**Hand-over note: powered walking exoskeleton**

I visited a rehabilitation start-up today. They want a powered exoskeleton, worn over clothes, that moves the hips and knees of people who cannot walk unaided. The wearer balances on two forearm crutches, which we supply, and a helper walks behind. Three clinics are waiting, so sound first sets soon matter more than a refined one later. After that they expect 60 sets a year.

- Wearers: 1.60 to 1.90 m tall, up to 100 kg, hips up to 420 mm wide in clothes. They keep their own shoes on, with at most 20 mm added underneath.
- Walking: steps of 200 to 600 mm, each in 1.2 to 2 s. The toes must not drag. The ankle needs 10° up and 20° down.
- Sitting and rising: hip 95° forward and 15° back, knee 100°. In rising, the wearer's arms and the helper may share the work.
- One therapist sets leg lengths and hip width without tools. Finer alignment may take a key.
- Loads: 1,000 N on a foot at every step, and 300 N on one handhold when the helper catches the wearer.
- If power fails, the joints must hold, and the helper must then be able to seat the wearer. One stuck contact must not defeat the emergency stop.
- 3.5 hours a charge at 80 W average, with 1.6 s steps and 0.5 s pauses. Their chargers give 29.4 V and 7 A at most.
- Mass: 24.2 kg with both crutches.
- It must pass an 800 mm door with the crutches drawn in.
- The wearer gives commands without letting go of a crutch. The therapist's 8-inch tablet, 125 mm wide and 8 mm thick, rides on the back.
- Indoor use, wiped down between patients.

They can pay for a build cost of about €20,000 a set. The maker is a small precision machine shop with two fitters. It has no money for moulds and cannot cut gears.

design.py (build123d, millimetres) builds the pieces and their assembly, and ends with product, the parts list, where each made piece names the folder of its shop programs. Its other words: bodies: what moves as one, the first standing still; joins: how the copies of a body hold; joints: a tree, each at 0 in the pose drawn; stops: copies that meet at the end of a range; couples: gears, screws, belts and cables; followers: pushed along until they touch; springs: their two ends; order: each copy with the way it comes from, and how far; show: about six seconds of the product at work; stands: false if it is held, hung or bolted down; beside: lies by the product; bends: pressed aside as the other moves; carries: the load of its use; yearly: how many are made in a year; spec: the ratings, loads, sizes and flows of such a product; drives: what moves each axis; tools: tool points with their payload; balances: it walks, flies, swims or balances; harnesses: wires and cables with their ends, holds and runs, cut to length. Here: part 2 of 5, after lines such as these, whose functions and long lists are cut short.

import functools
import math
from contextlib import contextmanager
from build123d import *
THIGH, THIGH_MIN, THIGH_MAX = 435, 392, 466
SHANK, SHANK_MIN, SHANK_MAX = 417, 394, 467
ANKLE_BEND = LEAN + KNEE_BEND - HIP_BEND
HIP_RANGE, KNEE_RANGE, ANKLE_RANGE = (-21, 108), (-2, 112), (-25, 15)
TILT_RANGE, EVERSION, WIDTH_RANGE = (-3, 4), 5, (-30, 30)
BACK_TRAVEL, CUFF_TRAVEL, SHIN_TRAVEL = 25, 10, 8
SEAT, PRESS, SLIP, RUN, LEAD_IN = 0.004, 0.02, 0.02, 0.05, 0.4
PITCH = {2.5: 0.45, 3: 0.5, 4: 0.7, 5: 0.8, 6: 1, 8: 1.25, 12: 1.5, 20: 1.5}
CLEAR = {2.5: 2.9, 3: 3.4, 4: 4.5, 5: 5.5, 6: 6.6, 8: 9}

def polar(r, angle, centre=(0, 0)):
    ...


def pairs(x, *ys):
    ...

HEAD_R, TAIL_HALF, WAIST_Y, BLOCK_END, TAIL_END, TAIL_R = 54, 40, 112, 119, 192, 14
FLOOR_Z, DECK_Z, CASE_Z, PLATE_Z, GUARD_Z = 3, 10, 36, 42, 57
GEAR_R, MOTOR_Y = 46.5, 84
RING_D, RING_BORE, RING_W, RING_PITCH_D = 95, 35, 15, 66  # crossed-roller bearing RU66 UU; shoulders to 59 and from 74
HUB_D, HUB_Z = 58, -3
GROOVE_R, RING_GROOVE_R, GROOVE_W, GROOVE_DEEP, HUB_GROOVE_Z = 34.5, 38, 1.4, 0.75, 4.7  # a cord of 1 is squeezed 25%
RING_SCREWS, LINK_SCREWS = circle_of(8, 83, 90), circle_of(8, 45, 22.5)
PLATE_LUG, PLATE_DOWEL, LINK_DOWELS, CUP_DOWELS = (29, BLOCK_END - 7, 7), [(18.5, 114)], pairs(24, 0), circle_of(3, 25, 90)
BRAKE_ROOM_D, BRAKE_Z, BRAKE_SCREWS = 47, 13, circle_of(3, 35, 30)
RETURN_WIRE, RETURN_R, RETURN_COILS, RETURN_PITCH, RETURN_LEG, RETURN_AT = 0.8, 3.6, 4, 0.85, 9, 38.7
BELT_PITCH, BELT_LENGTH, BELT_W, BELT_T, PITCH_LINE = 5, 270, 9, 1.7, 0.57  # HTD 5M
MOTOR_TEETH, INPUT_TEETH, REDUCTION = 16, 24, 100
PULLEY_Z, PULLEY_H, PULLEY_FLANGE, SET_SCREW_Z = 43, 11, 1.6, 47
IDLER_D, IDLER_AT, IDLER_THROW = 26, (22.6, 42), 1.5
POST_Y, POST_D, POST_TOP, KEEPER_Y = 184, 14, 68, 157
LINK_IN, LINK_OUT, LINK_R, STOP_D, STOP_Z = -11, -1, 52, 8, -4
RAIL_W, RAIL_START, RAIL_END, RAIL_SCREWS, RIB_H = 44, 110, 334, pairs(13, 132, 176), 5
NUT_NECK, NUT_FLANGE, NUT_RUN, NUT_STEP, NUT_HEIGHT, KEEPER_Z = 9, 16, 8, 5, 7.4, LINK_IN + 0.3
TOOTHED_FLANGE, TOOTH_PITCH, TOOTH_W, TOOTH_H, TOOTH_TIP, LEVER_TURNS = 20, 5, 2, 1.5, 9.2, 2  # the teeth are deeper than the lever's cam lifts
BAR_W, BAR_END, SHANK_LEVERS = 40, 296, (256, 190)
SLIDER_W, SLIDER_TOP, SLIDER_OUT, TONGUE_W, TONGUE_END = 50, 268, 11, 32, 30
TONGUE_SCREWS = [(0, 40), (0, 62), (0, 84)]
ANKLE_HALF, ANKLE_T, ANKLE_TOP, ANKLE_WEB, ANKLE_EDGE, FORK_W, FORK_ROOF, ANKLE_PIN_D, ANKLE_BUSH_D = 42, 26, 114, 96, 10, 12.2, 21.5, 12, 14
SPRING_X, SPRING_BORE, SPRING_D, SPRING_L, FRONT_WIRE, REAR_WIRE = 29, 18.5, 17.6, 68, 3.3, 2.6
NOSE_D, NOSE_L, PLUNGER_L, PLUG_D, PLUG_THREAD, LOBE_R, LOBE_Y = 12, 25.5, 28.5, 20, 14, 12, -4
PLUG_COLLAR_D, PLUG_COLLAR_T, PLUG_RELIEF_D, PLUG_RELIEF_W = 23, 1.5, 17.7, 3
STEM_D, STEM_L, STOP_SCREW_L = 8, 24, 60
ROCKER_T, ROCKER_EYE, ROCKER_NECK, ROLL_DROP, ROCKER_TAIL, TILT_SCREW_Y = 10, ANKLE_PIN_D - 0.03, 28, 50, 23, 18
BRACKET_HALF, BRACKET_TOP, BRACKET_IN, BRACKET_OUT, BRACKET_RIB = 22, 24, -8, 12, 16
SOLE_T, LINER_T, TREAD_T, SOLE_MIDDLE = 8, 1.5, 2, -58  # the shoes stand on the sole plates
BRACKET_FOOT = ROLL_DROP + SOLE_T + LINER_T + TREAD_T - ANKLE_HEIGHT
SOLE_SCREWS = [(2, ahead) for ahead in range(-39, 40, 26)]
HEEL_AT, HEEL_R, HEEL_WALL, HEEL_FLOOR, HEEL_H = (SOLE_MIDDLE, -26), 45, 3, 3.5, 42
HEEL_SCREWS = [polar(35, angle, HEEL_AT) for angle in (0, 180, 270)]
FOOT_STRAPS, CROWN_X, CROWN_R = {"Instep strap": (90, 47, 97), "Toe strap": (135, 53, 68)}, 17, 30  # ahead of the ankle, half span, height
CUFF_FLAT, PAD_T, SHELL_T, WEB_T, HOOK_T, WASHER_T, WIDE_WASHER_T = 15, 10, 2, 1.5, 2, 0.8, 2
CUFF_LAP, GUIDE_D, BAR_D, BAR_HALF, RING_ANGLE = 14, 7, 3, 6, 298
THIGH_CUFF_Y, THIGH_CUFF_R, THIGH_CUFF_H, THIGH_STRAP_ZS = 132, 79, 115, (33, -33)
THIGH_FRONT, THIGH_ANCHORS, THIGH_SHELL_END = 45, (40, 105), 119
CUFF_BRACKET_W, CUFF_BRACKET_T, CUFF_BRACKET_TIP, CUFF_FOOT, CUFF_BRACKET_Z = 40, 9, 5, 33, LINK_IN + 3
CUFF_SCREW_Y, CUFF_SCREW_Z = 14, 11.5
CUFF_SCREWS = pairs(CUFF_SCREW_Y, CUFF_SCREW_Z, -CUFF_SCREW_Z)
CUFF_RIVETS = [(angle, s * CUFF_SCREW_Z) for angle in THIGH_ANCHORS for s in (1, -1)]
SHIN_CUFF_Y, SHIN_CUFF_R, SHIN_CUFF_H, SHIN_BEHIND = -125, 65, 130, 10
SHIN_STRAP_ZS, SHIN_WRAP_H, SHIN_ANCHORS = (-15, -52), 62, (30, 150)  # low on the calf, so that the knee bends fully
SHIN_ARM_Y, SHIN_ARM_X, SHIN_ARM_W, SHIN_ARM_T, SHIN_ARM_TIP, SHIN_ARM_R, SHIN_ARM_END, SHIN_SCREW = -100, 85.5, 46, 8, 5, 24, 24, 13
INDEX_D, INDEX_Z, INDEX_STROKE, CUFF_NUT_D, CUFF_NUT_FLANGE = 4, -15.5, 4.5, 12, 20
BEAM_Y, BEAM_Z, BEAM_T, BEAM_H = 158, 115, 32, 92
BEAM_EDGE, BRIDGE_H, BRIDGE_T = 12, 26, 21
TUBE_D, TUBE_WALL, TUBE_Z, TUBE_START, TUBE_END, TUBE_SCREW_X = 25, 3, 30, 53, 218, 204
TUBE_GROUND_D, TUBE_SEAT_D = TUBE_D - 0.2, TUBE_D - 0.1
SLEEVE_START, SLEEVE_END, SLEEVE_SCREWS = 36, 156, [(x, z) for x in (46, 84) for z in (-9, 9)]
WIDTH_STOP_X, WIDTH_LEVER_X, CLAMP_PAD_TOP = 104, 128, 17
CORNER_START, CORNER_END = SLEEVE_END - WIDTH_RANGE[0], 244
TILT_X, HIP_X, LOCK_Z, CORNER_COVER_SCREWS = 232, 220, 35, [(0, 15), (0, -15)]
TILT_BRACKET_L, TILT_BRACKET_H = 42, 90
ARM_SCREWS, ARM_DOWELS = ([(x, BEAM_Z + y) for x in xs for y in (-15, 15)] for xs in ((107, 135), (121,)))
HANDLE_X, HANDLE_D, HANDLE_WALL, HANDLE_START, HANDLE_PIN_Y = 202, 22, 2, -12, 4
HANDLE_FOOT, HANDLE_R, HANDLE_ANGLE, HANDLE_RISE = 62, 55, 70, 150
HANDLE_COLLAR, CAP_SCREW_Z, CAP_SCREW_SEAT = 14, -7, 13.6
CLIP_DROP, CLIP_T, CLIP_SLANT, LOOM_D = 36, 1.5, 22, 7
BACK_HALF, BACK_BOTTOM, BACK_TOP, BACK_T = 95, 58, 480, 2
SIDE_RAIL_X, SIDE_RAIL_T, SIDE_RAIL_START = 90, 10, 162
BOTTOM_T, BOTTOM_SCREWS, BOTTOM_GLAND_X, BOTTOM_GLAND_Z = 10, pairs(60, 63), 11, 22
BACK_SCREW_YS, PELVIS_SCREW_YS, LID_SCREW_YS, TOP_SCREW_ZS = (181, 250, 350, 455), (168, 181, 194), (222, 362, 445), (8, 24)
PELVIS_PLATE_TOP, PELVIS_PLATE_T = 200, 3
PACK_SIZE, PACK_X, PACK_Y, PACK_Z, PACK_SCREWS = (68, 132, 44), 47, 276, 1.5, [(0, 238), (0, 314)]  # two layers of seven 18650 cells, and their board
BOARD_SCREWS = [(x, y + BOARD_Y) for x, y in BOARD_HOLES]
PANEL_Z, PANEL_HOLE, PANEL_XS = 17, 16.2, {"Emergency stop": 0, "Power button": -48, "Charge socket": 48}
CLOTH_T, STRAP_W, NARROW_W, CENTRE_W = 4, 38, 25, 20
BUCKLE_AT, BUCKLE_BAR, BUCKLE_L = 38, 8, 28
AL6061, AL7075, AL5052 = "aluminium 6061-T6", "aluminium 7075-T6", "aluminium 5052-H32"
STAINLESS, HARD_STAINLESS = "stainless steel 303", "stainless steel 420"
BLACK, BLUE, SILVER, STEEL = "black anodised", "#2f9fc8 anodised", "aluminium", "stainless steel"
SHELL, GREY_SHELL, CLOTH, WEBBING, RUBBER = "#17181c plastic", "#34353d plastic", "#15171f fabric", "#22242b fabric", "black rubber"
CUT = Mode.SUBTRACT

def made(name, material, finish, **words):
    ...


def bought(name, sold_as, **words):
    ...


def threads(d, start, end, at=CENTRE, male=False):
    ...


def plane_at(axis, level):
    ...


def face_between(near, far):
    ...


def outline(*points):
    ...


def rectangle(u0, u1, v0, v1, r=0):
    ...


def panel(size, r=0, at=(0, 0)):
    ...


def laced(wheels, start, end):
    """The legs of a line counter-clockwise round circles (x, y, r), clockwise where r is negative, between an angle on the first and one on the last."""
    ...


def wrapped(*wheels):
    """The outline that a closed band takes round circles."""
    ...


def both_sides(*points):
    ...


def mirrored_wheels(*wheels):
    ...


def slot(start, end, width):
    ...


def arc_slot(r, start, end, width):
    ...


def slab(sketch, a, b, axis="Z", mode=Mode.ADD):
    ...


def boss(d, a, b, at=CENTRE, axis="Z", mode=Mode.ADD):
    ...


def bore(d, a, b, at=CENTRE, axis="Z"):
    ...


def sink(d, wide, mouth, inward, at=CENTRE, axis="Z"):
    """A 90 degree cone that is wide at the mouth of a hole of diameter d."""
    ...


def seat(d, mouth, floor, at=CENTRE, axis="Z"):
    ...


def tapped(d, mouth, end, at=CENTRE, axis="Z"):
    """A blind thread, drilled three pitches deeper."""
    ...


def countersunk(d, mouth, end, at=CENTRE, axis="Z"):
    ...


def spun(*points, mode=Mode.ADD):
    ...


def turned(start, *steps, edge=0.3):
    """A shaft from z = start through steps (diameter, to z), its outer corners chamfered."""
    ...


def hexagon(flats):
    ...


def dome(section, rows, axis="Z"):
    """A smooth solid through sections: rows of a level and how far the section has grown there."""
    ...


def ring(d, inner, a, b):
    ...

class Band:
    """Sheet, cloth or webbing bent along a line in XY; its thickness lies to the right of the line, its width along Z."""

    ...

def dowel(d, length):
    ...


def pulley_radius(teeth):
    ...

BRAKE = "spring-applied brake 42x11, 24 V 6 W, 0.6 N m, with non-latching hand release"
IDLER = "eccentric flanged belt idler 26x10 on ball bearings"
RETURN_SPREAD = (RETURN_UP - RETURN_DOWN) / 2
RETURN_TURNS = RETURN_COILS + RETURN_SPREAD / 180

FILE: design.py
@functools.cache
def return_wire():
    """About Z; both legs leave on the side of +X, so that it fits either way round."""
    high = RETURN_TURNS * RETURN_PITCH
    coil = Rot(0, 0, -RETURN_SPREAD) * Edge.make_helix(RETURN_PITCH, high, RETURN_R, (0, 0, -high / 2))
    return Wire([Edge.make_line(coil @ 0 - (coil % 0) * RETURN_LEG, coil @ 0), coil, Edge.make_line(coil @ 1, coil @ 1 + (coil % 1) * RETURN_LEG)])


@made("Release spring", "spring steel", STEEL)
def make_release_spring():
    path, half = return_wire(), (RETURN_TURNS + 1) * RETURN_PITCH / 2
    with BuildPart() as part:
        add(ring(2 * RETURN_R + RETURN_PITCH, 2 * RETURN_R - RETURN_PITCH, -half, half))  # the close-wound coils
        for tip, way in ((0, 1), (1, -1)):
            with BuildSketch(Plane(path @ tip, z_dir=path % tip)):
                Circle(RETURN_WIRE / 2)
            extrude(amount=way * RETURN_LEG)
    return part.part


@bought("Brake hub", BRAKE, finish=STEEL, material="steel", grams=6)
def make_brake_hub():
    with BuildPart() as part:
        boss(12, 4, BRAKE_Z - 1)
        bore(6, 4, BRAKE_Z)
        slab(rectangle(2.5, 4, -2.5, 2.5), 4, BRAKE_Z - 1)
    return part.part


@bought("End cap", "end cover seal 47x4 NBR", finish=RUBBER, material="rubber NBR", grams=6)
def make_end_cap():
    with BuildPart() as part:
        boss(BRAKE_ROOM_D + 0.6, 0.3, 4.3)
        bore(BRAKE_ROOM_D - 3.5, 1.5, 4.3)
    return part.part


def o_ring(r):
    with BuildPart() as part:
        Torus(r, 0.5)
    return part.part


@bought("Face O-ring", "ORING 68x1")
def make_face_o_ring():
    return o_ring(GROOVE_R)


@bought("Bearing O-ring", "ORING 75x1")
def make_bearing_o_ring():
    return o_ring(RING_GROOVE_R)


@bought("Hub O-ring", "ORING 33.5x1")
def make_hub_o_ring():
    return o_ring(RING_BORE / 2 - GROOVE_DEEP + 0.5)


@bought("Small bearing inner", "BEARING 688")
def make_small_bearing_inner():
    return ring(10.6, 8, 0, 5)


@bought("Small bearing outer", "BEARING 688")
def make_small_bearing_outer():
    return ring(16, 10.7, 0, 5)


@bought("Input bearing inner", "BEARING 6801")
def make_input_bearing_inner():
    return ring(14.9, 12, 0, 5)


@bought("Input bearing outer", "BEARING 6801")
def make_input_bearing_outer():
    return ring(21, 15, 0, 5)


@bought("Magnet", "MAGNET 6x3")
def make_magnet():
    with BuildPart() as part:
        boss(6, 0, 3)  # magnetised across its diameter
    return part.part


@bought("Idler stud", IDLER, finish=SILVER, material="aluminium", grams=7)
def make_idler_stud():
    with BuildPart() as part:
        boss(17, PLATE_Z, PLATE_Z + 12.5)
        slab(Pos(0, -5.5) * hexagon(3), PLATE_Z + 8, GUARD_Z, mode=CUT)  # for the key that tensions the belt
        countersunk(4, PLATE_Z + 12.5, PLATE_Z, [(0, IDLER_THROW)])
    return part.part


@bought("Idler roller", IDLER, finish=SILVER, material="steel", grams=18)
def make_idler_roller():
    with BuildPart() as part:
        boss(IDLER_D + 2, PULLEY_Z, PULLEY_Z + 1)
        boss(IDLER_D, PULLEY_Z, PULLEY_Z + PULLEY_H)
        boss(IDLER_D + 2, PULLEY_Z + PULLEY_H, PULLEY_Z + PULLEY_H + 0.8)
        bore(17.1, PLATE_Z, GUARD_Z)
    return part.part


@bought("Belt", f"toothed belt HTD {BELT_LENGTH}-5M-{BELT_W}", finish=RUBBER, material="rubber", grams=10)
def make_belt():
    def line(out):  # the belt's own teeth are left off
        return wrapped((0, 0, pulley_radius(INPUT_TEETH) + out), (*IDLER_AT, out - BELT_T - IDLER_D / 2), (0, MOTOR_Y, pulley_radius(MOTOR_TEETH) + out))
    with BuildPart() as part:
        slab(line(BELT_T), PULLEY_Z + 1.8, PULLEY_Z + 1.8 + BELT_W)
        slab(line(0), PULLEY_Z, GUARD_Z, mode=CUT)
    return part.part


# ======== Links of the leg


def link_head(stop_from, stop_to):
    """The face that a drive's output takes, and the arc in which its stop bush runs, shut toward the wearer."""
    seat(HUB_D, LINK_OUT, HUB_Z)
    countersunk(4, LINK_IN, HUB_Z, LINK_SCREWS)
    seat(4 - PRESS, LINK_IN, HUB_Z, LINK_DOWELS)
    bore(24, LINK_IN, HUB_Z)
    slab(arc_slot(RING_SCREWS[0][1], stop_from, stop_to, STOP_D + 0.2), STOP_Z - 4.8, LINK_OUT, mode=CUT)


def nut_slot(start, end, flange=NUT_FLANGE):
    """The stepped slot of a clamp nut whose stud goes from y = start to end."""
    slab(slot((0, start - NUT_RUN / 2), (0, end + NUT_RUN / 2), NUT_NECK), LINK_IN, 0, mode=CUT)
    slab(slot((0, start - NUT_RUN / 2), (0, end + NUT_RUN / 2), flange + 1), LINK_IN, LINK_IN + NUT_STEP, mode=CUT)


def ticks(x, ys, face):
    for k, y in enumerate(ys):
        slab(slot((x - (2 if k % 2 else 5), y), (x, y), 1.2), face - 0.3, face, mode=CUT)


@made("Left hip link", AL7075, BLACK)
def make_left_hip_link():
    rear, top, bottom = BEAM_Y - BEAM_T / 2 - 1, BEAM_Z + 26, BEAM_Z - 30
    with BuildPart() as part:
        slab(wrapped((0, 0, LINK_R), (112, 12, -52), (rear - 8, bottom, 8), (rear - 8, top - 8, 8), (62, top - 60, 60)), LINK_IN, LINK_OUT)
        link_head(270 - HIP_RANGE[1], 270 - HIP_RANGE[0])
        slab(wrapped((14, 62, 8), (52, 46, 8), (82, 84, 8), (84, 120, 8), (58, 96, 32)), LINK_IN + 4, LINK_OUT, mode=CUT)
        bore(CLEAR[6], LINK_IN, LINK_OUT, ARM_SCREWS)
        bore(6 + SLIP, LINK_IN, LINK_OUT, ARM_DOWELS)
    return part.part


@made("Right hip link", AL7075, BLACK)
def make_right_hip_link():
    return mirror(make_left_hip_link(), Plane.YZ)


@made("Thigh rail", AL7075, BLACK)
def make_thigh_rail():
    half, first, last, root = RAIL_W / 2 - RUN, THIGH_MIN - POST_Y, THIGH_MAX - POST_Y, LINK_IN + NUT_STEP + TOOTH_H + 0.1
    with BuildPart() as part:
        slab(rectangle(-half, half, RAIL_START, RAIL_END, 8), LINK_IN, 0)
        nut_slot(first, THIGH_MAX - KEEPER_Y - NUT_RUN / 2, TOOTHED_FLANGE)
        slab(slot((0, first - 6), (0, last + 12), NUT_NECK + 2.4), LINK_IN, root, mode=CUT)
        for length in range(THIGH_MIN - THIGH_MIN % TOOTH_PITCH, THIGH_MAX + TOOTH_PITCH, TOOTH_PITCH):
            slab(slot((-TOOTH_TIP, length - POST_Y), (TOOTH_TIP, length - POST_Y), TOOTH_W + 0.2), LINK_IN, root, mode=CUT)
        slab(rectangle(-RAIL_W, RAIL_W, 0, THIGH_CUFF_Y + CUFF_BRACKET_W / 2 + 0.3), LINK_IN, CUFF_BRACKET_Z, mode=CUT)
        countersunk(6, CUFF_BRACKET_Z, 0, RAIL_SCREWS[:2])
        countersunk(6, LINK_IN, 0, RAIL_SCREWS[2:])
        bore(5, LINK_IN, 0, [(x, THIGH_CUFF_Y + y) for x, y in CUFF_SCREWS])
        ticks(18, [length - TAIL_END for length in range(400, THIGH_MAX, TOOTH_PITCH)], 0)  # read at the hip drive's end
    return part.part


def clamp_nut(flange, teeth=None):
    ends = (0, -NUT_RUN / 2), (0, NUT_RUN / 2)
    with BuildPart() as part:
        slab(slot(*ends, flange), 0.3 - NUT_STEP, 0)
        slab(slot(*ends, NUT_NECK - 0.1), 0, NUT_HEIGHT)
        if teeth:
            slab(teeth, 0, TOOTH_H)
        bore(6, -NUT_STEP, NUT_HEIGHT)
    return part.part


@made("Clamp nut", STAINLESS, STEEL)
def make_clamp_nut():
    return clamp_nut(NUT_FLANGE)


@made("Toothed nut", STAINLESS, STEEL)
def make_toothed_nut():
    root, half, end = NUT_NECK / 2 + 0.1, TOOTH_W / 2, (NUT_RUN + NUT_NECK) / 2 + 0.3
    teeth = [corner for y in (-TOOTH_PITCH, 0, TOOTH_PITCH) for corner in ((root, y - half, 1.05), (TOOTH_TIP, y - half), (TOOTH_TIP, y + half), (root, y + half, 1.05))]
    flank = [(root, -end, 1.5), *teeth, (root, end, 1.5)]
    return clamp_nut(TOOTHED_FLANGE, outline(*both_sides(*flank)))


@made("Left knee link", AL7075, BLACK)
def make_left_knee_link():
    half, nose = BAR_W / 2 - RUN, (0, 12.5 - BAR_END, 12.5)  # the nose goes between the ankle's spring barrels
    with BuildPart() as part:
        slab(wrapped((0, 0, LINK_R), (-half - 60, -84, -60), (8 - half, 29 - BAR_END, 8), nose, (half - 8, 29 - BAR_END, 8), (half + 60, -84, -60)), LINK_IN, LINK_OUT)
        link_head(90 - KNEE_RANGE[1], 90 - KNEE_RANGE[0])
        slab(arc_slot(40.5, 122, 200, 17), LINK_IN + 3, LINK_OUT, mode=CUT)
        nut_slot(SHANK_LEVERS[1] - SHANK_MAX, SHANK_LEVERS[0] - SHANK_MIN)
        bore(5, LINK_IN, LINK_OUT, [(SHIN_SCREW, SHIN_ARM_Y)])
        bore(6, LINK_IN, LINK_OUT, [(-SHIN_SCREW, SHIN_ARM_Y)])
        bore(INDEX_D + 0.2, LINK_IN, LINK_OUT, [(x, SHIN_ARM_Y + INDEX_Z) for x in (-CUFF_TRAVEL, 0, CUFF_TRAVEL)])
        ticks(17, [SLIDER_TOP - length for length in range(400, SHANK_MAX, 5)], LINK_OUT)  # read at the slider's end
    return part.part


@made("Right knee link", AL7075, BLACK)
def make_right_knee_link():
    return mirror(make_left_knee_link(), Plane.YZ)


@made("Shank slider", AL7075, BLACK)
def make_shank_slider():
    tongue = TONGUE_W / 2 - RUN
    flank = [(tongue, TONGUE_END, 8), (tongue, ANKLE_TOP + 6, 30), (SLIDER_W / 2, 150, 30), (SLIDER_W / 2, SLIDER_TOP, 3)]
    with BuildPart() as part:
        slab(outline(*flank, *[(-x, y, r) for x, y, r in flank[::-1]]), LINK_OUT - 4, SLIDER_OUT)
        slab(rectangle(-SLIDER_W, SLIDER_W, 0, 165), LINK_IN, LINK_OUT, mode=CUT)
        slab(rectangle(-BAR_W / 2, BAR_W / 2, 0, SLIDER_TOP), LINK_IN, LINK_OUT, mode=CUT)
        slab(wrapped((0, 140, 6), (0, 160, 13)), SLIDER_OUT - 7, SLIDER_OUT, mode=CUT)
        slab(panel((30, 40), 9, (0, sum(SHANK_LEVERS) / 2)), SLIDER_OUT - 7, SLIDER_OUT, mode=CUT)
        bore(CLEAR[6], LINK_OUT, SLIDER_OUT, [(0, y) for y in SHANK_LEVERS])
        for y in SHANK_LEVERS:  # keys the clamp nut
            slab(slot((0, y - NUT_RUN / 2), (0, y + NUT_RUN / 2), NUT_NECK), LINK_OUT, LINK_OUT + 3, mode=CUT)
        bore(CLEAR[5], LINK_OUT, SLIDER_OUT, TONGUE_SCREWS)
    return part.part


# ======== Ankle and foot. At 0 degrees both plungers sit on their shoulders. From there the front spring props the shank with 8 to 14 N m,
# and the rear one holds the toes up with 4 to 8 N m. At each end of the range a plunger's stem meets its stop screw, which fills its lock nut
# at every setting down to 0 degrees. A full stroke takes the front spring's wire from 370 to 690 MPa.


def plunger_tip(angle):
    """The height of a plunger whose lobe has risen by that angle."""
    a = math.radians(max(angle, 0))
    return SPRING_X * math.sin(a) + LOBE_Y * math.cos(a) + LOBE_R


PLUG_Y = plunger_tip(0) + PLUNGER_L + SPRING_L
PLUG_SEAT = ANKLE_TOP - PLUG_Y
PLUG_THREADED, PLUG_L = PLUG_SEAT - PLUG_RELIEF_W, PLUG_SEAT + PLUG_COLLAR_T
FRONT_SPRING, REAR_SPRING = (round(PLUG_Y - PLUNGER_L - plunger_tip(way * ANKLE_BEND), 2) for way in (1, -1))


@made("Ankle block", AL7075, BLACK,
      threads=[{"male": False, "d": PLUG_D, "pitch": PITCH[PLUG_D], "from": [x, ANKLE_TOP, 0], "to": [x, ANKLE_TOP - PLUG_THREAD, 0]} for x in (SPRING_X, -SPRING_X)])
def make_ankle_block():
    with BuildPart() as part:
        slab(wrapped((0, 0, 14), *mirrored_wheels((ANKLE_HALF - 5, 28, 6), (ANKLE_HALF - 5, ANKLE_TOP, 6))), -ANKLE_T / 2, ANKLE_T / 2)
        slab(panel((2 * ANKLE_HALF, ANKLE_T), ANKLE_EDGE), -20, ANKLE_TOP, "Y", Mode.INTERSECT)
        slab(rectangle(-2 * ANKLE_HALF, 2 * ANKLE_HALF, -20, FORK_ROOF), -FORK_W / 2, FORK_W / 2, mode=CUT)
        slab(rectangle(-TONGUE_W / 2, TONGUE_W / 2, TONGUE_END, ANKLE_TOP + 20, 6), 0, ANKLE_T, mode=CUT)
        slab(rectangle(-TONGUE_W / 2, TONGUE_W / 2, TONGUE_END + 3, ANKLE_TOP + 20, 9), -ANKLE_T, -9, mode=CUT)
        slab(rectangle(-TONGUE_W / 2, TONGUE_W / 2, ANKLE_WEB, ANKLE_TOP + 20, 12), -ANKLE_T, 0, mode=CUT)  # for the knee link's nose
        bore(5, -ANKLE_T / 2, 0, TONGUE_SCREWS)
        bore(ANKLE_BUSH_D, -ANKLE_T / 2, ANKLE_T / 2)
        bore(NOSE_D, FORK_ROOF, ANKLE_TOP, pairs(SPRING_X, 0), "Y")
        bore(SPRING_BORE, plunger_tip(0) + NOSE_L, ANKLE_TOP, pairs(SPRING_X, 0), "Y")
        bore(PLUG_D, ANKLE_TOP - PLUG_THREAD, ANKLE_TOP, pairs(SPRING_X, 0), "Y")
    return part.part


def ankle_rocker(eye):
    neck, end = ROCKER_NECK / 2 - 2 * SLIP, -ROLL_DROP - ROCKER_TAIL
    flank = [(neck - 5, end + 5, 5), (neck + 14, -24, -14), (SPRING_X + 6.5, LOBE_Y + 5.5, 4), (SPRING_X, LOBE_Y, LOBE_R), (16.5, 19, -12)]
    with BuildPart() as part:
        slab(wrapped(*flank, (0, 0, 11.5), *mirrored_wheels(*flank)[len(flank):]), -ROCKER_T / 2, ROCKER_T / 2)
        bore(eye, ROCKER_T / 2, -ROCKER_T / 2)
        sink(eye, ANKLE_PIN_D + 2 * LEAD_IN, ROCKER_T / 2, 0)
        bore(6.1, -ROCKER_NECK, ROCKER_NECK, [(-ROLL_DROP, 0)], "X")
    return part.part


@made("Ankle rocker", HARD_STAINLESS, STEEL)
def make_ankle_rocker():
    return ankle_rocker(ROCKER_EYE)


@made("Ankle pin", HARD_STAINLESS, STEEL)
def make_ankle_pin():
    return dowel(ANKLE_PIN_D, ANKLE_T)


def plunger(nose):
    with BuildPart() as part:
        turned(0, (nose, NOSE_L), (SPRING_BORE - 0.5, PLUNGER_L), (STEM_D, PLUNGER_L + STEM_L), edge=LEAD_IN)
        fillet(part.edges().filter_by(GeomType.CIRCLE).filter_by_position(Axis.Z, PLUNGER_L, PLUNGER_L).sort_by(SortBy.RADIUS)[0], 1)
    return part.part


@made("Plunger", HARD_STAINLESS, STEEL)
def make_plunger():
    return plunger(NOSE_D - RUN)


def spring_plug(neck):
    """Its collar is tightened on the block, so that the stop screw's lock nut cannot turn it."""
    with BuildPart() as part:
        boss(PLUG_D, 0, PLUG_THREADED)
        chamfer(part.edges().sort_by(Axis.Z)[0], 1)
        boss(neck, PLUG_THREADED, PLUG_SEAT)
        turned(PLUG_SEAT, (PLUG_COLLAR_D, PLUG_L))
        bore(8, 0, PLUG_L)
        bore(2.2, PLUG_L - 3, PLUG_L, pairs(6.8, 0))  # for a pin spanner
    return part.part


@made("Spring plug", STAINLESS, STEEL, threads=threads(PLUG_D, 0, PLUG_THREADED, male=True))
def make_spring_plug():
    return spring_plug(PLUG_RELIEF_D)


@made("Front spring", "spring steel", STEEL)
def make_front_spring():
    return ring(SPRING_D, SPRING_D - 2 * FRONT_WIRE, 0, FRONT_SPRING)


@made("Rear spring", "spring steel", STEEL)
def make_rear_spring():
    return ring(SPRING_D, SPRING_D - 2 * REAR_WIRE, 0, REAR_SPRING)


@bought("Ankle bush", "flanged plain bearing 12x14x7, steel-backed PTFE, 140 MPa", finish=STEEL, material="steel", grams=3)
def make_ankle_bush():
    inner, outer = (ANKLE_PIN_D + RUN) / 2, ANKLE_BUSH_D / 2 + PRESS
    with BuildPart() as part:
        spun((inner, -6), (outer - 0.3, -6), (outer, -5.4), (outer, 0), (10, 0), (10, 1), (inner, 1))
    return part.part


@made("Foot bracket", AL7075, BLACK)
def make_foot_bracket():
    """Two set screws, one each side of the pivot, bear on the rocker's tail and set the tilt; the pocket's two floors end it."""
    a, end = math.radians(EVERSION), SOLE_SCREWS[-1][1] + 7
    with BuildPart() as part:
        slab(outline(*both_sides((end, BRACKET_FOOT, 1), (end, BRACKET_FOOT + 17, 6), (BRACKET_HALF, -19, 12), (BRACKET_HALF, BRACKET_TOP, 4))), BRACKET_IN, BRACKET_OUT)
        slab(rectangle(-7, 7, -TILT_SCREW_Y - 7, BRACKET_TOP, 3), BRACKET_OUT, BRACKET_RIB)
        for start, floor in ((-ROCKER_TAIL - 2, ROCKER_T / 2), (-4, ROCKER_T / 2 / math.cos(a) + BRACKET_TOP * math.tan(a))):
            slab(rectangle(-ROCKER_NECK / 2, ROCKER_NECK / 2, start, 2 * BRACKET_TOP, 4.5), BRACKET_IN, floor, mode=CUT)
        bore(6.1, -ROLL_DROP, ROLL_DROP, axis="X")
        bore(6, 0, BRACKET_RIB, [(0, TILT_SCREW_Y), (0, -TILT_SCREW_Y)])
        tapped(6, BRACKET_FOOT, BRACKET_FOOT + 14, [(-ahead, z) for z, ahead in SOLE_SCREWS], "Y")
    return part.part


# The sole: X away from the other foot, Y up, Z forward from the ankle
SOLE_OUTLINE = wrapped((BRACKET_OUT - 6, -42, 8), (BRACKET_OUT - 6, 70, 8), (SOLE_MIDDLE + 37, 142, 26), (SOLE_MIDDLE, 158, 38),
                       (SOLE_MIDDLE - 37, 142, 26), (SOLE_MIDDLE - 3, 110, 60), (*HEEL_AT, HEEL_R + HEEL_WALL))
# Windows under heel, arch and toes leave a bar under the ball of the foot, and a web from it to the bracket
SOLE_WINDOWS = [slot(HEEL_AT, (SOLE_MIDDLE - 12, 13), 46),
                wrapped((SOLE_MIDDLE - 18, 60, 16), (SOLE_MIDDLE + 8, 109, 14), (SOLE_MIDDLE - 22, 111, 12)),
                wrapped((SOLE_MIDDLE + 29, 155, 10), (SOLE_MIDDLE, 168, 20), (SOLE_MIDDLE - 29, 155, 10))]


@made("Left sole plate", AL7075, SILVER)
def make_left_sole_plate():
    with BuildPart() as part:
        slab(SOLE_OUTLINE, 0, SOLE_T, "Y")
        for ahead, half, _ in FOOT_STRAPS.values():
            for s in (1, -1):
                slab(slot(*[(SOLE_MIDDLE + s * (half - 1), ahead + k * NARROW_W / 2) for k in (1, -1)], SOLE_T), 0, SOLE_T, "Y", CUT)
        for window in SOLE_WINDOWS:
            slab(window, 0, SOLE_T, "Y", CUT)
        countersunk(6, 0, SOLE_T, SOLE_SCREWS, "Y")
        bore(4, 0, SOLE_T, HEEL_SCREWS, "Y")
    return part.part


@made("Right sole plate", AL7075, SILVER)
def make_right_sole_plate():
    return mirror(make_left_sole_plate(), Plane.XY)


@made("Tread liner", "cork", "#c9ccd0 plastic")
def make_tread_liner():
    """The straps pass under the plate in its windows, out of the floor's reach."""
    with BuildPart() as part:
        slab(SOLE_OUTLINE, -LINER_T / 2, LINER_T / 2, "Y")
        for ahead, half, _ in FOOT_STRAPS.values():
            slab(panel((2 * half + 7, NARROW_W + 2), 1.5, (SOLE_MIDDLE, ahead)), -LINER_T, LINER_T, "Y", CUT)
    return part.part


@made("Tread", "rubber", "#c9ccd0 plastic")
def make_tread():
    with BuildPart() as part:
        slab(SOLE_OUTLINE, -TREAD_T / 2, TREAD_T / 2, "Y")
    return part.part


@made("Heel cup", "PA12", SHELL)
def make_heel_cup():
    """About the middle of the heel."""
    with BuildPart() as part:
        slab(slot((0, 0), (0, 60), 2 * (HEEL_R + HEEL_WALL)), 0, HEEL_H, "Y")
        slab(slot((0, 0), (0, 60), 2 * HEEL_R), HEEL_FLOOR, HEEL_H, "Y", CUT)
        fillet(part.faces().filter_by(Axis.Y).sort_by(Axis.Y)[1].edges(), 3)
        slab(outline((0, -60), (HEEL_H, -60), (HEEL_H, 2, 18), (12, 14, 6), (0, 14)), -60, 60, "X", Mode.INTERSECT)
        countersunk(4, HEEL_FLOOR, 0, [(x - HEEL_AT[0], z - HEEL_AT[1]) for x, z in HEEL_SCREWS], "Y")
    return part.part


def crown(grown):
    return [(x, 0, CROWN_R + grown) for x in (CROWN_X, -CROWN_X)]


def foot_strap(_, half, height):
    """About its crown: down one slot, under the plate and up the other; its two ends lap on the shoe."""
    under = [(s * (half - WEB_T), CROWN_R + WEB_T - height, WEB_T) for s in (-1, 1)]
    return Band(WEB_T, *crown(0), *under, *crown(WEB_T + HOOK_T), between=(10, 170))


INSTEP_STRAP, TOE_STRAP = (foot_strap(*sizes) for sizes in FOOT_STRAPS.values())
FOOT_HOOK_TAPE = Band(HOOK_T, *crown(WEB_T), between=(40, 140))


@made("Instep strap", "fabric", "#8794a3 fabric")
def make_instep_strap():
    return INSTEP_STRAP.strip(NARROW_W, 6)


@made("Toe strap", "fabric", "#8794a3 fabric")
def make_toe_strap():
    return TOE_STRAP.strip(NARROW_W, 6)


@made("Foot hook tape", "fabric", "#8794a3 fabric")
def make_foot_hook_tape():
    return FOOT_HOOK_TAPE.strip(NARROW_W)


# ======== Cuffs. Each has a stiff, padded shell and a soft wrap, which hangs on two long straps of loop webbing.
# Each strap goes through a ring on a short strap, and back onto itself, where the hook tape under its tail holds it.
# The thigh's shell lies only outside and behind the leg, so the straps alone set the girth: 506 as drawn, 430 to 575, each strap by itself.


class Cuff:
    """Four arcs with flats between them. Angles go round it with the shell at 90; out counts from the shell's outer face."""

    def __init__(self, half, soft_flat, anchors, tail, levels):
        self.r, self.soft_flat, self.anchors, self.tail, self.levels = half - CUFF_FLAT, soft_flat, anchors, tail, levels
        self.rivets = [(angle, z) for angle in anchors for z in levels]

    def corner(self, angle):
        x, y = polar(1, angle)
        return math.copysign(CUFF_FLAT, x), -self.soft_flat if y < 0 else CUFF_FLAT

    def wheels(self, out, start, end):
        way = 1 if end > start else -1
        return [(*self.corner(45 + 90 * k), way * (self.r + out)) for k in range(start // 90, end // 90 + way, way)]

    def band(self, out, thickness, start, end):
        return Band(thickness, *self.wheels(out, start, end), between=(start, end))

    def place(self, out, angle, z=0):
        """Z points outward, Y up."""
        return Plane((*polar(self.r + out, angle, self.corner(angle)), z), polar(1, angle + 90), polar(1, angle)).location

    def rivet_holes(self, places):
        with Locations(*[self.place(0, angle, z) for angle, z in places]):
            Cylinder(2.1, 24, mode=CUT)

    def ring_place(self):
        bars = math.hypot(self.r + WEB_T + BAR_D / 2, 2 * WEB_T)
        return self.place(math.sqrt(bars ** 2 - BAR_HALF ** 2) - self.r, RING_ANGLE)

    def ring_bar(self, side):
        bar = (self.ring_place() * Pos(side * BAR_HALF, 0)).position
        return bar.X, bar.Y, -BAR_D / 2 - WEB_T

    def long_strap(self):
        out, back = self.wheels(0, self.anchors[1], RING_ANGLE), self.wheels(2 * WEB_T + HOOK_T, RING_ANGLE, self.tail)
        return Band(WEB_T, *out, self.ring_bar(-1), *back, between=(self.anchors[1] - 14, self.tail))

    def ring_strap(self):
        """Its short end is sewn back on it, round the ring's bar."""
        sewn = self.wheels(2 * WEB_T + RUN, RING_ANGLE + 50, RING_ANGLE)
        return Band(WEB_T, *sewn, self.ring_bar(1), *self.wheels(0, RING_ANGLE, 360 + self.anchors[0]), between=(RING_ANGLE + 50, self.anchors[0] + 14))


def cuff_strap(band, cuff, anchor):
    with BuildPart() as part:
        add(band.strip(NARROW_W, 5))
        cuff.rivet_holes([(cuff.anchors[anchor], 0)])
    return part.part


def thigh_back(out, thickness, ahead):
    """From the outside of the thigh round its back."""
    return Band(thickness, (THIGH_CUFF_R + out, -ahead, 0), *THIGH_CUFF.wheels(out, 0, THIGH_SHELL_END), between=(0, THIGH_SHELL_END))


def shin_front(out, thickness):
    """Round the front of the shin; both ends go past its middle."""
    inner, r = SHIN_CUFF_R + out, SHIN_CUFF.r + out
    return Band(thickness, (inner, -CUFF_LAP), (inner, inner, r), (-inner, inner, r), (-inner, -CUFF_LAP))


THIGH_CUFF = Cuff(THIGH_CUFF_R, THIGH_FRONT, THIGH_ANCHORS, 195, THIGH_STRAP_ZS)
SHIN_CUFF = Cuff(SHIN_CUFF_R, CUFF_FLAT, SHIN_ANCHORS, 212, SHIN_STRAP_ZS)
SKIN, LINING = (-SHELL_T, SHELL_T), (-SHELL_T - PAD_T, PAD_T)  # out, and thickness
THIGH_SHELL, THIGH_PAD = thigh_back(*SKIN, CUFF_LAP), thigh_back(*LINING, CUFF_FOOT + 8)
SHIN_SHELL, SHIN_PAD = shin_front(*SKIN), shin_front(*LINING)
THIGH_WRAP, THIGH_WRAP_PAD = (THIGH_CUFF.band(*layer, THIGH_SHELL_END + 3, 359) for layer in (SKIN, LINING))
SHIN_WRAP, SHIN_WRAP_PAD = (SHIN_CUFF.band(*layer, 188, 352) for layer in (SKIN, LINING))
THIGH_HOOK_TAPE, SHIN_HOOK_TAPE = THIGH_CUFF.band(WEB_T, HOOK_T, 200, 259), SHIN_CUFF.band(WEB_T, HOOK_T, 222, 274)
THIGH_STRAP, SHIN_STRAP = THIGH_CUFF.long_strap(), SHIN_CUFF.long_strap()
THIGH_RING_STRAP, SHIN_RING_STRAP = THIGH_CUFF.ring_strap(), SHIN_CUFF.ring_strap()
CUFF_NUTS = [(0, SHIN_ARM_Y - SHIN_CUFF_Y + z) for z in (SHIN_SCREW, -SHIN_SCREW)]


@made("Cuff bracket", AL7075, BLACK)
def make_cuff_bracket():
    """A slotted foot across the thigh rail, and an arm behind the shell that thins as its moment falls."""
    face, crest, end, half = THIGH_CUFF_R + CUFF_BRACKET_T, THIGH_ANCHORS[0], THIGH_ANCHORS[1] + 8, CUFF_BRACKET_W / 2
    shift = (CUFF_BRACKET_T - CUFF_BRACKET_TIP) / (1 - math.sin(math.radians(crest)))
    swell = (*polar(shift, crest, THIGH_CUFF.corner(crest)), THIGH_CUFF.r + CUFF_BRACKET_T - shift)
    outer = laced([(face, -CUFF_FOOT, 0), (face - 16, CUFF_FOOT - 3, 16), swell, THIGH_CUFF.wheels(CUFF_BRACKET_TIP, 0, end)[1]], 0, end)
    inner = laced([(THIGH_CUFF_R, -CUFF_FOOT, 0), *THIGH_CUFF.wheels(0, 0, end)], 0, end)
    with BuildPart() as part:
        slab(face_between(inner, outer), -half, half)
        slab(slot((THIGH_CUFF_R - 10, 0), (THIGH_CUFF_R - 10, CUFF_FOOT - 1), 20), -half, half, mode=CUT)  # keeps the washers' seat flat
        fillet(part.edges().filter_by(Axis.X).group_by(Axis.Y)[0], 6)
        for z in (CUFF_SCREW_Z, -CUFF_SCREW_Z):
            slab(slot(*pairs(CUFF_SCREW_Y + CUFF_TRAVEL, z), 5.3), THIGH_CUFF_R, face, "X", CUT)
        THIGH_CUFF.rivet_holes(CUFF_RIVETS)
    return part.part


@made("Thigh shell", AL7075, BLACK)
def make_thigh_shell():
    with BuildPart() as part:
        add(THIGH_SHELL.strip(THIGH_CUFF_H, 10))
        THIGH_CUFF.rivet_holes(CUFF_RIVETS + THIGH_CUFF.rivets)
        extrude(THIGH_CUFF.place(0, 16) * rectangle(-2 * CUFF_FOOT, 0, -CUFF_BRACKET_W / 2, CUFF_BRACKET_W / 2, 8), 20, both=True, mode=CUT)  # for the heads of the bracket's screws
    return part.part


@made("Thigh pad", "foam", CLOTH)
def make_thigh_pad():
    return THIGH_PAD.strip(THIGH_CUFF_H + 6)


@made("Thigh wrap", "fabric", CLOTH)
def make_thigh_wrap():
    return THIGH_WRAP.strip(THIGH_CUFF_H)


@made("Thigh wrap pad", "foam", CLOTH)
def make_thigh_wrap_pad():
    return THIGH_WRAP_PAD.strip(THIGH_CUFF_H + 6)


@made("Thigh strap", "fabric", WEBBING)
def make_thigh_strap():
    return cuff_strap(THIGH_STRAP, THIGH_CUFF, 1)


@made("Thigh ring strap", "fabric", WEBBING)
def make_thigh_ring_strap():
    return cuff_strap(THIGH_RING_STRAP, THIGH_CUFF, 0)


@made("Thigh hook tape", "fabric", WEBBING)
def make_thigh_hook_tape():
    return THIGH_HOOK_TAPE.strip(NARROW_W)


@bought("Cuff ring", "curved oval buckle ring 54x36 with two bars, for 25 mm webbing", finish="#e4e6ea paint", material="aluminium", grams=7)
def make_cuff_ring():
    r, top, cheek = 72, 7, NARROW_W / 2 + 0.7
    with BuildPart() as part:
        with BuildSketch(Plane.XY.offset(-top)):
            Ellipse(27, 18)
            Ellipse(15, 9, mode=CUT)
        extrude(amount=3 * top)
        boss(2 * r, -20, 20, [(0, top - r)], "Y", Mode.INTERSECT)
        bore(2 * r - 3, -20, 20, [(0, top - r)], "Y")
        for s in (1, -1):
            slab(rectangle(-BAR_HALF - 2.5, BAR_HALF + 2.5, -2.5, top - 0.8, 2), s * cheek, s * (cheek + 2.5), "Y")
        boss(BAR_D, -cheek, cheek, pairs(BAR_HALF, 0), "Y")
    return part.part

@made("Shin arm", AL7075, BLACK)
def make_shin_arm():
    """Thickest round its corner. Its slot is open at the rear: it comes off with its cuff while the wearer gets in."""
    face, front, tip = SHIN_ARM_X + SHIN_ARM_T, -SHIN_CUFF_R - SHIN_ARM_TIP, SHIN_TRAVEL + 12
    inner = [(-tip, -SHIN_CUFF_R), (SHIN_ARM_X, -SHIN_CUFF_R, SHIN_ARM_R), (SHIN_ARM_X, SHIN_ARM_END)]
    outer = [(face, SHIN_ARM_END), (face, front - 4, SHIN_ARM_R + SHIN_ARM_T), (tip, front, 60), (-tip, front)]
    with BuildPart() as part:
        slab(outline(*inner, *outer), -SHIN_ARM_W / 2, SHIN_ARM_W / 2)
        fillet(part.edges().filter_by(Axis.X).group_by(Axis.Y)[-1] + part.edges().filter_by(Axis.Y).group_by(Axis.X)[0], 8)
        for d, start in ((6, -SHIN_SCREW), (GUIDE_D, SHIN_SCREW)):
            slab(slot((start - SHIN_BEHIND - CUFF_TRAVEL, 0), (SHIN_ARM_END, 0), d + 0.25), SHIN_ARM_X, face, "X", CUT)
        bore(6, SHIN_ARM_X, face, [(-SHIN_BEHIND, s * INDEX_Z) for s in (1, -1)], "X")  # the index plunger, on either leg
        for z in (SHIN_SCREW, -SHIN_SCREW):
            slab(slot((-SHIN_TRAVEL, z), (SHIN_TRAVEL, z), GUIDE_D + 0.3), front, -SHIN_CUFF_R, "Y", CUT)
    return part.part


@made("Shin shell", AL7075, BLACK)
def make_shin_shell():
    """Carries the calf straps' pull up to the arm."""
    with BuildPart() as part:
        add(SHIN_SHELL.strip(SHIN_CUFF_H, 10))
        bore(CUFF_NUT_D + 0.2, 0, SHIN_CUFF_R, CUFF_NUTS, "Y")
        SHIN_CUFF.rivet_holes(SHIN_CUFF.rivets)
        for s in (1, -1):  # three windows in each side
            for angle, back in ((0, 11), (12, 0), (36, 0)):
                extrude(SHIN_CUFF.place(0, 90 - s * (90 - angle)) * Pos(-s * back, 0) * rectangle(-7, 7, 3, SHIN_CUFF_H / 2 - 8, 5), 6, both=True, mode=CUT)
    return part.part


@made("Shin pad", "foam", CLOTH)
def make_shin_pad():
    return SHIN_PAD.strip(SHIN_CUFF_H + 6)


@made("Shin wrap", "fabric", CLOTH)
def make_shin_wrap():
    return SHIN_WRAP.strip(SHIN_WRAP_H)


@made("Shin wrap pad", "foam", CLOTH)
def make_shin_wrap_pad():
    return SHIN_WRAP_PAD.strip(SHIN_WRAP_H)


@made("Shin strap", "fabric", WEBBING)
def make_shin_strap():
    return cuff_strap(SHIN_STRAP, SHIN_CUFF, 1)


@made("Shin ring strap", "fabric", WEBBING)
def make_shin_ring_strap():
    return cuff_strap(SHIN_RING_STRAP, SHIN_CUFF, 0)


@made("Shin hook tape", "fabric", WEBBING)
def make_shin_hook_tape():
    return SHIN_HOOK_TAPE.strip(NARROW_W)


@made("Cuff nut", AL7075, SILVER)
def make_cuff_nut():
    """Its flange, under the pad, clamps the shell to the arm; its end runs in the arm's slot."""
    end = SHELL_T + SHIN_ARM_TIP - 0.5
    with BuildPart() as part:
        turned(-2, (CUFF_NUT_FLANGE, 0), (CUFF_NUT_D, SHELL_T - 0.2), (GUIDE_D, end))
        bore(5, -2, end)
    return part.part


# Buckles lie on z = 0, and their webbing runs along x
WIDE_BUCKLE = "side-release buckle for 38 mm webbing: sew-on socket, and plug with ladder lock"
NARROW_BUCKLE = "side-release buckle for 25 mm webbing, with a ladder lock on socket and plug"


def ladder_lock(width):
    """The strap goes round the bar, and its tail is pinched under the bridge."""
    half = width / 2
    with BuildPart() as part:
        slab(rectangle(0, 17, -half - 4, half + 4, 3), 0, 8)
        slab(rectangle(2.5, 13, -half - 0.5, half + 0.5), 0, 8, mode=CUT)
        slab(rectangle(2.5, 17, -half - 0.5, half + 0.5), 0, 5.5, mode=CUT)
        boss(BAR_D, -half - 1, half + 1, [(BUCKLE_BAR, WEB_T + BAR_D / 2)], "Y")
    return part.part


def buckle_socket(width):
    """Its mouth is at x = 0."""
    with BuildPart() as part:
        slab(rectangle(-BUCKLE_L, 0, -width / 2 - 4, width / 2 + 4, 3), 0, 8)
        chamfer(part.edges().group_by(Axis.Z)[-1], 1)
        slab(rectangle(3 - BUCKLE_L, 0, -width / 2, width / 2), 1.5, 6.5, mode=CUT)
        for s in (1, -1):
            slab(panel((14, 12), 2, (-15, s * (width / 2 + 3))), 0, 8, mode=CUT)
    return part.part


def buckle_plug(width):
    with BuildPart() as part:
        add(ladder_lock(width))
        for s in (1, -1):
            slab(outline(*[(x, s * (width / 2 + y)) for x, y in ((1, -3), (1, -0.3), (-8.3, -0.3), (-8.3, 3), (-21, -0.3), (-21, -3))]), 1.7, 6.3)
    return part.part


@bought("Wide buckle", WIDE_BUCKLE, finish=SHELL, material="acetal (POM)", grams=7)
def make_wide_buckle():
    return buckle_socket(STRAP_W)


@bought("Wide buckle plug", WIDE_BUCKLE, finish=SHELL, material="acetal (POM)", grams=5)
def make_wide_buckle_plug():
    return buckle_plug(STRAP_W)


@bought("Narrow buckle", NARROW_BUCKLE, finish=SHELL, material="acetal (POM)", grams=7)
def make_narrow_buckle():
    with BuildPart() as part:
        add(buckle_socket(NARROW_W))
        add(Pos(-BUCKLE_L, 0) * Rot(0, 0, 180) * ladder_lock(NARROW_W))
    return part.part


@bought("Narrow buckle plug", NARROW_BUCKLE, finish=SHELL, material="acetal (POM)", grams=4)
def make_narrow_buckle_plug():
    return buckle_plug(NARROW_W)


@bought("Ladder lock", "ladder lock for 20 mm webbing", finish=SHELL, material="acetal (POM)", grams=2)
def make_ladder_lock():
    return ladder_lock(CENTRE_W)


# ======== Pelvis, about the line midway between the width tubes

TUBES = [(0, TUBE_Z), (0, -TUBE_Z)]
FRONT, REAR = -BEAM_T / 2, BEAM_T / 2
WIDTH_SLOT = slot((WIDTH_STOP_X - WIDTH_RANGE[1], 0), (WIDTH_STOP_X - WIDTH_RANGE[0], 0), 3.2)


@made("Pelvis sleeve", AL6061, BLACK)
def make_pelvis_sleeve():
    """Both sleeves and the bridge that takes the twist between the hips; the looms pass behind the bridge."""
    with BuildPart() as part:
        slab(panel((BEAM_T, BEAM_H), BEAM_EDGE), 0, SLEEVE_END, "X")
        for s in (1, -1):
            slab(rectangle(-SLEEVE_START, SLEEVE_START, s * BRIDGE_H / 2, s * BEAM_H, 4.2), FRONT, REAR, "Y", CUT)
        slab(panel((4 * BOTTOM_GLAND_X, BEAM_H)), FRONT + BRIDGE_T, REAR, "Y", CUT)
        seat(TUBE_D, SLEEVE_END, 0, TUBES, "X")
        slab(panel((30, 45), 4.5, (WIDTH_LEVER_X, 0)), 0, REAR, "Y", CUT)  # window of the clamp pad
        slab(rectangle(BACK_HALF + 5, SLEEVE_END, -14, 14), REAR - 7, REAR, "Y", CUT)  # the sunk band between the sleeves
        for x, width in ((65, 26), (100, 19)):
            slab(panel((width, 28), 7, (x, 0)), FRONT, REAR, "Y", CUT)
        bore(6, FRONT, REAR, SLEEVE_SCREWS + [(WIDTH_LEVER_X, 0)], "Y")
        bore(3, 0, REAR, [(WIDTH_STOP_X, z) for _, z in TUBES], "Y")
        mirror(about=Plane.YZ)
    return part.part


@made("Clamp pad", AL6061, BLACK)
def make_clamp_pad():
    """Wedges between both width tubes."""
    with BuildPart() as part:
        slab(rectangle(2, CLAMP_PAD_TOP, -22.2, 22.2), -10, 10, "X")
        bore(TUBE_GROUND_D + 0.08, -10, 10, TUBES, "X")  # the tubes with their coat
        bore(CLEAR[6], 0, CLAMP_PAD_TOP, axis="Y")
    return part.part


@made("Width tube", AL7075, SILVER)
def make_width_tube():
    r = TUBE_GROUND_D / 2
    with BuildPart() as part:
        boss(TUBE_GROUND_D, TUBE_START, TUBE_END, axis="X")
        bore(TUBE_D - 2 * TUBE_WALL, TUBE_START, TUBE_END, axis="X")
        slab(WIDTH_SLOT, 0, r, "Y", CUT)
        bore(CLEAR[5], -r, r, [(TUBE_SCREW_X, 0)], "Y")
        for x in range(SLEEVE_END - 5, CORNER_START, 5):  # scale, read at the sleeve's end
            slab(panel((1.2, 12), at=(x, 0)), r - 0.4, r, "Y", CUT)
    return part.part


@made("Tube plug", AL6061, SILVER)
def make_tube_plug():
    """Fills the tube's end in the corner block, and takes the cross screw."""
    with BuildPart() as part:
        turned(-7, (TUBE_D - 2 * TUBE_WALL - 0.25, TUBE_END - TUBE_SCREW_X - 0.5))
        bore(5, -TUBE_D, TUBE_D, axis="X")
    return part.part


@made("Left corner block", AL6061, BLACK)
def make_left_corner_block():
    with BuildPart() as part:
        slab(rectangle(CORNER_START, CORNER_END, -BEAM_H / 2, BEAM_H / 2, 2), FRONT, REAR, "Y")
        boss(HANDLE_D + 7, REAR, REAR + HANDLE_COLLAR, [(HANDLE_X, 0)], "Y")
        seat(TUBE_SEAT_D, CORNER_START, TUBE_END, TUBES, "X")  # the glue sets while the tubes stand in the sleeve, which lines them up
        bore(CLEAR[5], FRONT, REAR, [(TUBE_SCREW_X, z) for _, z in TUBES], "Y")
        seat(HANDLE_D + 0.1, REAR + HANDLE_COLLAR, HANDLE_START, [(HANDLE_X, 0)], "Y")
        seat(9, FRONT, HANDLE_START, [(HANDLE_X - 4, 0)], "Y")  # way of the button's wires
        bore(4, CORNER_START, HANDLE_X, [(HANDLE_PIN_Y, 0)], "X")
        seat(10, REAR, FRONT, [(TILT_X, 0)], "Y")
        for up in (90, 270):
            slab(Pos(TILT_X, 0) * arc_slot(LOCK_Z, up - TILT_RANGE[1], up - TILT_RANGE[0], 8.2), FRONT, REAR, "Y", CUT)
        tapped(4, CORNER_END, CORNER_END - 9, CORNER_COVER_SCREWS, "X")
    return part.part


@made("Right corner block", AL6061, BLACK)
def make_right_corner_block():
    return mirror(make_left_corner_block(), Plane.YZ)


@made("Tilt bracket", AL7075, BLACK)
def make_tilt_bracket():
    """About the tilt pin, in the leg's frame; the face on the corner block is x = 0."""
    inner = HIP_X + LINK_OUT - TILT_X
    with BuildPart() as part:
        slab(outline((0, -TILT_BRACKET_H / 2, 2), (0, TILT_BRACKET_H / 2, 2), (-26, TILT_BRACKET_H / 2, 8), (-TILT_BRACKET_L, 24, 8), (-TILT_BRACKET_L, -24, 8),
                     (-26, -TILT_BRACKET_H / 2, 8)), inner, 10)
        slab(rectangle(-TILT_BRACKET_L, -25, -TILT_BRACKET_H, TILT_BRACKET_H), inner + 18.5, 10, mode=CUT)
        for y in (LOCK_Z / 2, -LOCK_Z / 2):
            slab(slot((-TILT_BRACKET_L, y), (-12, y), 16), inner + 18.5, 10, mode=CUT)
        tapped(8, 0, -19, [(0, 0), (LOCK_Z, 0), (-LOCK_Z, 0)], "X")
        tapped(6, inner, inner + 13, [(x - BEAM_Y - FRONT, y - BEAM_Z) for x, y in ARM_SCREWS])
        seat(6 - PRESS, inner, 10, [(x - BEAM_Y - FRONT, y - BEAM_Z) for x, y in ARM_DOWELS])
    return part.part


@bought("Tilt pin", "shoulder screw ISO 7379 10x32, M8", finish="blackened steel", material="steel", grams=34, threads=threads(8, -BEAM_T, -BEAM_T - 13, male=True))
def make_tilt_pin():
    with BuildPart() as part:
        turned(-BEAM_T - 13, (8, -BEAM_T), (10 - RUN, 0.1), (16, 7))
        slab(hexagon(5), 3, 7, mode=CUT)
    return part.part


@made("Left corner cover", "PA12", SHELL)
def make_left_corner_cover():
    """A dome over the block's end, and a hood over its top and back; hip link, wires and loom clip pass under the hood."""
    def section(grown):
        return panel((98 + 2 * grown, 104 + 2 * grown), 20 + grown / 3, (-15, 0))
    rim, waist, handle = CORNER_START + 1 - CORNER_END, -22, HANDLE_X - CORNER_END
    with BuildPart() as hollow:
        add(dome(section, [(waist, -2.4), (-12, -1.9), (-1, -2.8), (7, -6.2), (13, -12.6), (16.6, -22)], "X"))
        bore(12, 0, 20, CORNER_COVER_SCREWS, "X")
    with BuildPart() as hood:
        slab(section(-0.3), rim, waist, "X")
        slab(section(0.5), rim, rim + 2.5, "X")
        slab(section(-2.2), rim, waist, "X", CUT)
        slab(rectangle(-BEAM_H, REAR + 4, -BEAM_H, TUBE_Z + 2), rim, waist, "X", CUT)
        slab(slot((rim, 0), (handle, 0), HANDLE_D + 8), 0, 3 * REAR, "Y", CUT)
    with BuildPart() as part:
        add(dome(section, [(waist, 0), (-12, 0.5), (-1, -0.4), (8, -4), (15, -11), (19, -22)], "X"))
        add(hollow.part, mode=CUT)
        add(hood.part)
        slab(section(3) - section(-0.1), -12.5, -11.5, "X", CUT)  # seam
        bore(CLEAR[4], 0, 3, CORNER_COVER_SCREWS, "X")
        bore(8.5, 3, 20, CORNER_COVER_SCREWS, "X")
        bore(11, REAR, 3 * REAR, [(TILT_X - CORNER_END, z) for z in (LOCK_Z, -LOCK_Z)], "Y")  # for the key of the tilt screws
    return part.part


@made("Right corner cover", "PA12", SHELL)
def make_right_corner_cover():
    return mirror(make_left_corner_cover(), Plane.YZ)


HANDLE_TOP = Pos(0, HANDLE_START + HANDLE_FOOT, HANDLE_R) * Rot(HANDLE_ANGLE, 0, 0) * Pos(0, HANDLE_RISE, -HANDLE_R) * Rot(-90, 0, 0)
CAP_SCREW_AT = tuple((HANDLE_TOP * Pos(0, 0, CAP_SCREW_Z)).position)[1:]


@made("Handle", AL6061, BLACK)
def make_handle():
    corner = HANDLE_START + HANDLE_FOOT + HANDLE_R * math.tan(math.radians(HANDLE_ANGLE / 2))
    with BuildPart() as part:
        with BuildLine():
            FilletPolyline((0, HANDLE_START, 0), (0, corner, 0), HANDLE_TOP.position, radius=HANDLE_R)
        with BuildSketch(plane_at("Y", HANDLE_START)):
            Circle(HANDLE_D / 2)
            Circle(HANDLE_D / 2 - HANDLE_WALL, mode=CUT)
        sweep()
        bore(4.2, -HANDLE_D, HANDLE_D, [(HANDLE_PIN_Y, 0)], "X")
        bore(3, -HANDLE_D, HANDLE_D, [CAP_SCREW_AT], "X")
    return part.part


@bought("Handle grip", "rubber grip 22x32x105", finish=RUBBER, material="rubber", grams=35)
def make_handle_grip():
    with BuildPart() as part:
        turned(-120, (32, -15), edge=2)
        bore(HANDLE_D, -120, 0)
    return part.part


@made("Handle cap", "PA12", SHELL)
def make_handle_cap():
    r = HANDLE_D / 2 + 0.1
    with BuildPart() as part:
        spun((r, -14), (14, -14), (17, 8, 20), (16, 30, 1.5), (12.5, 30, 1), (11.5, 26), (PANEL_HOLE / 2, 26), (PANEL_HOLE / 2, 23), (9.8, 23), (9.8, 0), (r, 0))  # a rim guards the button
        bore(CLEAR[3], -HANDLE_D, HANDLE_D, [(0, CAP_SCREW_Z)], "X")
        for s in (1, -1):
            bore(6.5, s * CAP_SCREW_SEAT, s * HANDLE_D, [(0, CAP_SCREW_Z)], "X")
    return part.part


def panel_unit(depth, *top):
    """A unit for a 16 mm panel hole: the panel's face is z = 0."""
    with BuildPart() as part:
        spun((0, -depth), (8, -depth), (8, 0), *top)
    return part.part


PANEL_THREAD = [{"male": True, "d": 16, "pitch": 1, "from": [0, 0, 0], "to": [0, 0, -10]}]


@bought("Handle button", "push button 16 mm, 1 NO, 36 V 2 A, with JST PH socket", finish="#a01830 plastic", material="PC", grams=9, threads=PANEL_THREAD)
def make_handle_button():
    return panel_unit(20, (9.5, 0), (9, 2), (6.5, 2), (6, 3.5), (0, 3.5))


@bought("Power button", "latching push button switch 16 mm with ring lamp, 36 V 3 A", finish=STEEL, material="stainless steel", grams=14, threads=PANEL_THREAD)
def make_power_button():
    return panel_unit(24, (9.5, 0), (9, 2), (6, 2), (6, 2.6), (0, 2.6))


@bought("Emergency stop", "emergency stop switch 16 mm, 2 NC, 30 V 3 A, turn to release", finish="#c81e1e plastic", material="PC", grams=22, threads=PANEL_THREAD)
def make_emergency_stop():
    return panel_unit(24, (10, 0), (10, 4), (7, 4), (7, 10), (14.5, 10), (14.5, 20, 5), (0, 20))


@bought("Charge socket", "circular panel socket 16 mm, 2 pins, 10 A", finish="chrome", material="zinc", grams=12, threads=PANEL_THREAD)
def make_charge_socket():
    return panel_unit(14, (9.5, 0), (9.5, 1.5), (8, 1.5), (8, 6), (6.3, 6), (6.3, -3), (0, -3))


@bought("Panel nut", "ring nut M16x1", finish="zinc steel", material="brass", grams=2, threads=[{"male": False, "d": 16, "pitch": 1, "from": [0, 0, 0], "to": [0, 0, -3]}])
def make_panel_nut():
    return ring(19, 16, -3, 0)


@bought("Loom clip", "cushioned P-clip 7 mm, long tab", finish=SHELL, material="PA6", grams=4)
def make_loom_clip():
    with BuildPart() as part:
        slab(rectangle(-6, 6, -CLIP_DROP, 7, 2), 0, CLIP_T)
        boss(11, -6, 6, [(-CLIP_DROP, 5.5)], "X")
        bore(LOOM_D + 0.4, -6, 6, [(-CLIP_DROP, 5.5)], "X")
        bore(CLEAR[5], 0, CLIP_T)
    return part.part


# ======== Back

BEAM_SCREWS = [(s * x, BEAM_Z + z) for s in (1, -1) for x, z in SLEEVE_SCREWS]


@made("Back plate", AL5052, BLACK)
def make_back_plate():
    with BuildPart() as part:
        slab(rectangle(0.5 - BACK_HALF, BACK_HALF - 0.5, BACK_BOTTOM, BACK_TOP, 3), -BACK_T, 0)
        bore(CLEAR[6], -BACK_T, 0, BEAM_SCREWS)
        bore(5.3, -BACK_T, 0, pairs(SIDE_RAIL_X, *BACK_SCREW_YS))
        bore(CLEAR[4], -BACK_T, 0, BOTTOM_SCREWS)
        bore(4.2, -BACK_T, 0, BOARD_SCREWS)
        bore(5.4, -BACK_T, 0, PACK_SCREWS)
    return part.part


@made("Pelvis plate", AL5052, BLACK)
def make_pelvis_plate():
    with BuildPart() as part:
        slab(rectangle(-BACK_HALF - 2, BACK_HALF + 2, BACK_BOTTOM, PELVIS_PLATE_TOP, 3), 0, PELVIS_PLATE_T)
        bore(CLEAR[6], 0, PELVIS_PLATE_T, BEAM_SCREWS)
        bore(CLEAR[5], 0, PELVIS_PLATE_T, pairs(SIDE_RAIL_X, *PELVIS_SCREW_YS))
        bore(CLEAR[4], 0, PELVIS_PLATE_T, BOTTOM_SCREWS)
        slab(outline(*both_sides((26, 78, 3), (26, 92, 6), (20, 103, 5))), 0, PELVIS_PLATE_T, mode=CUT)  # window for the stand's hook
    return part.part
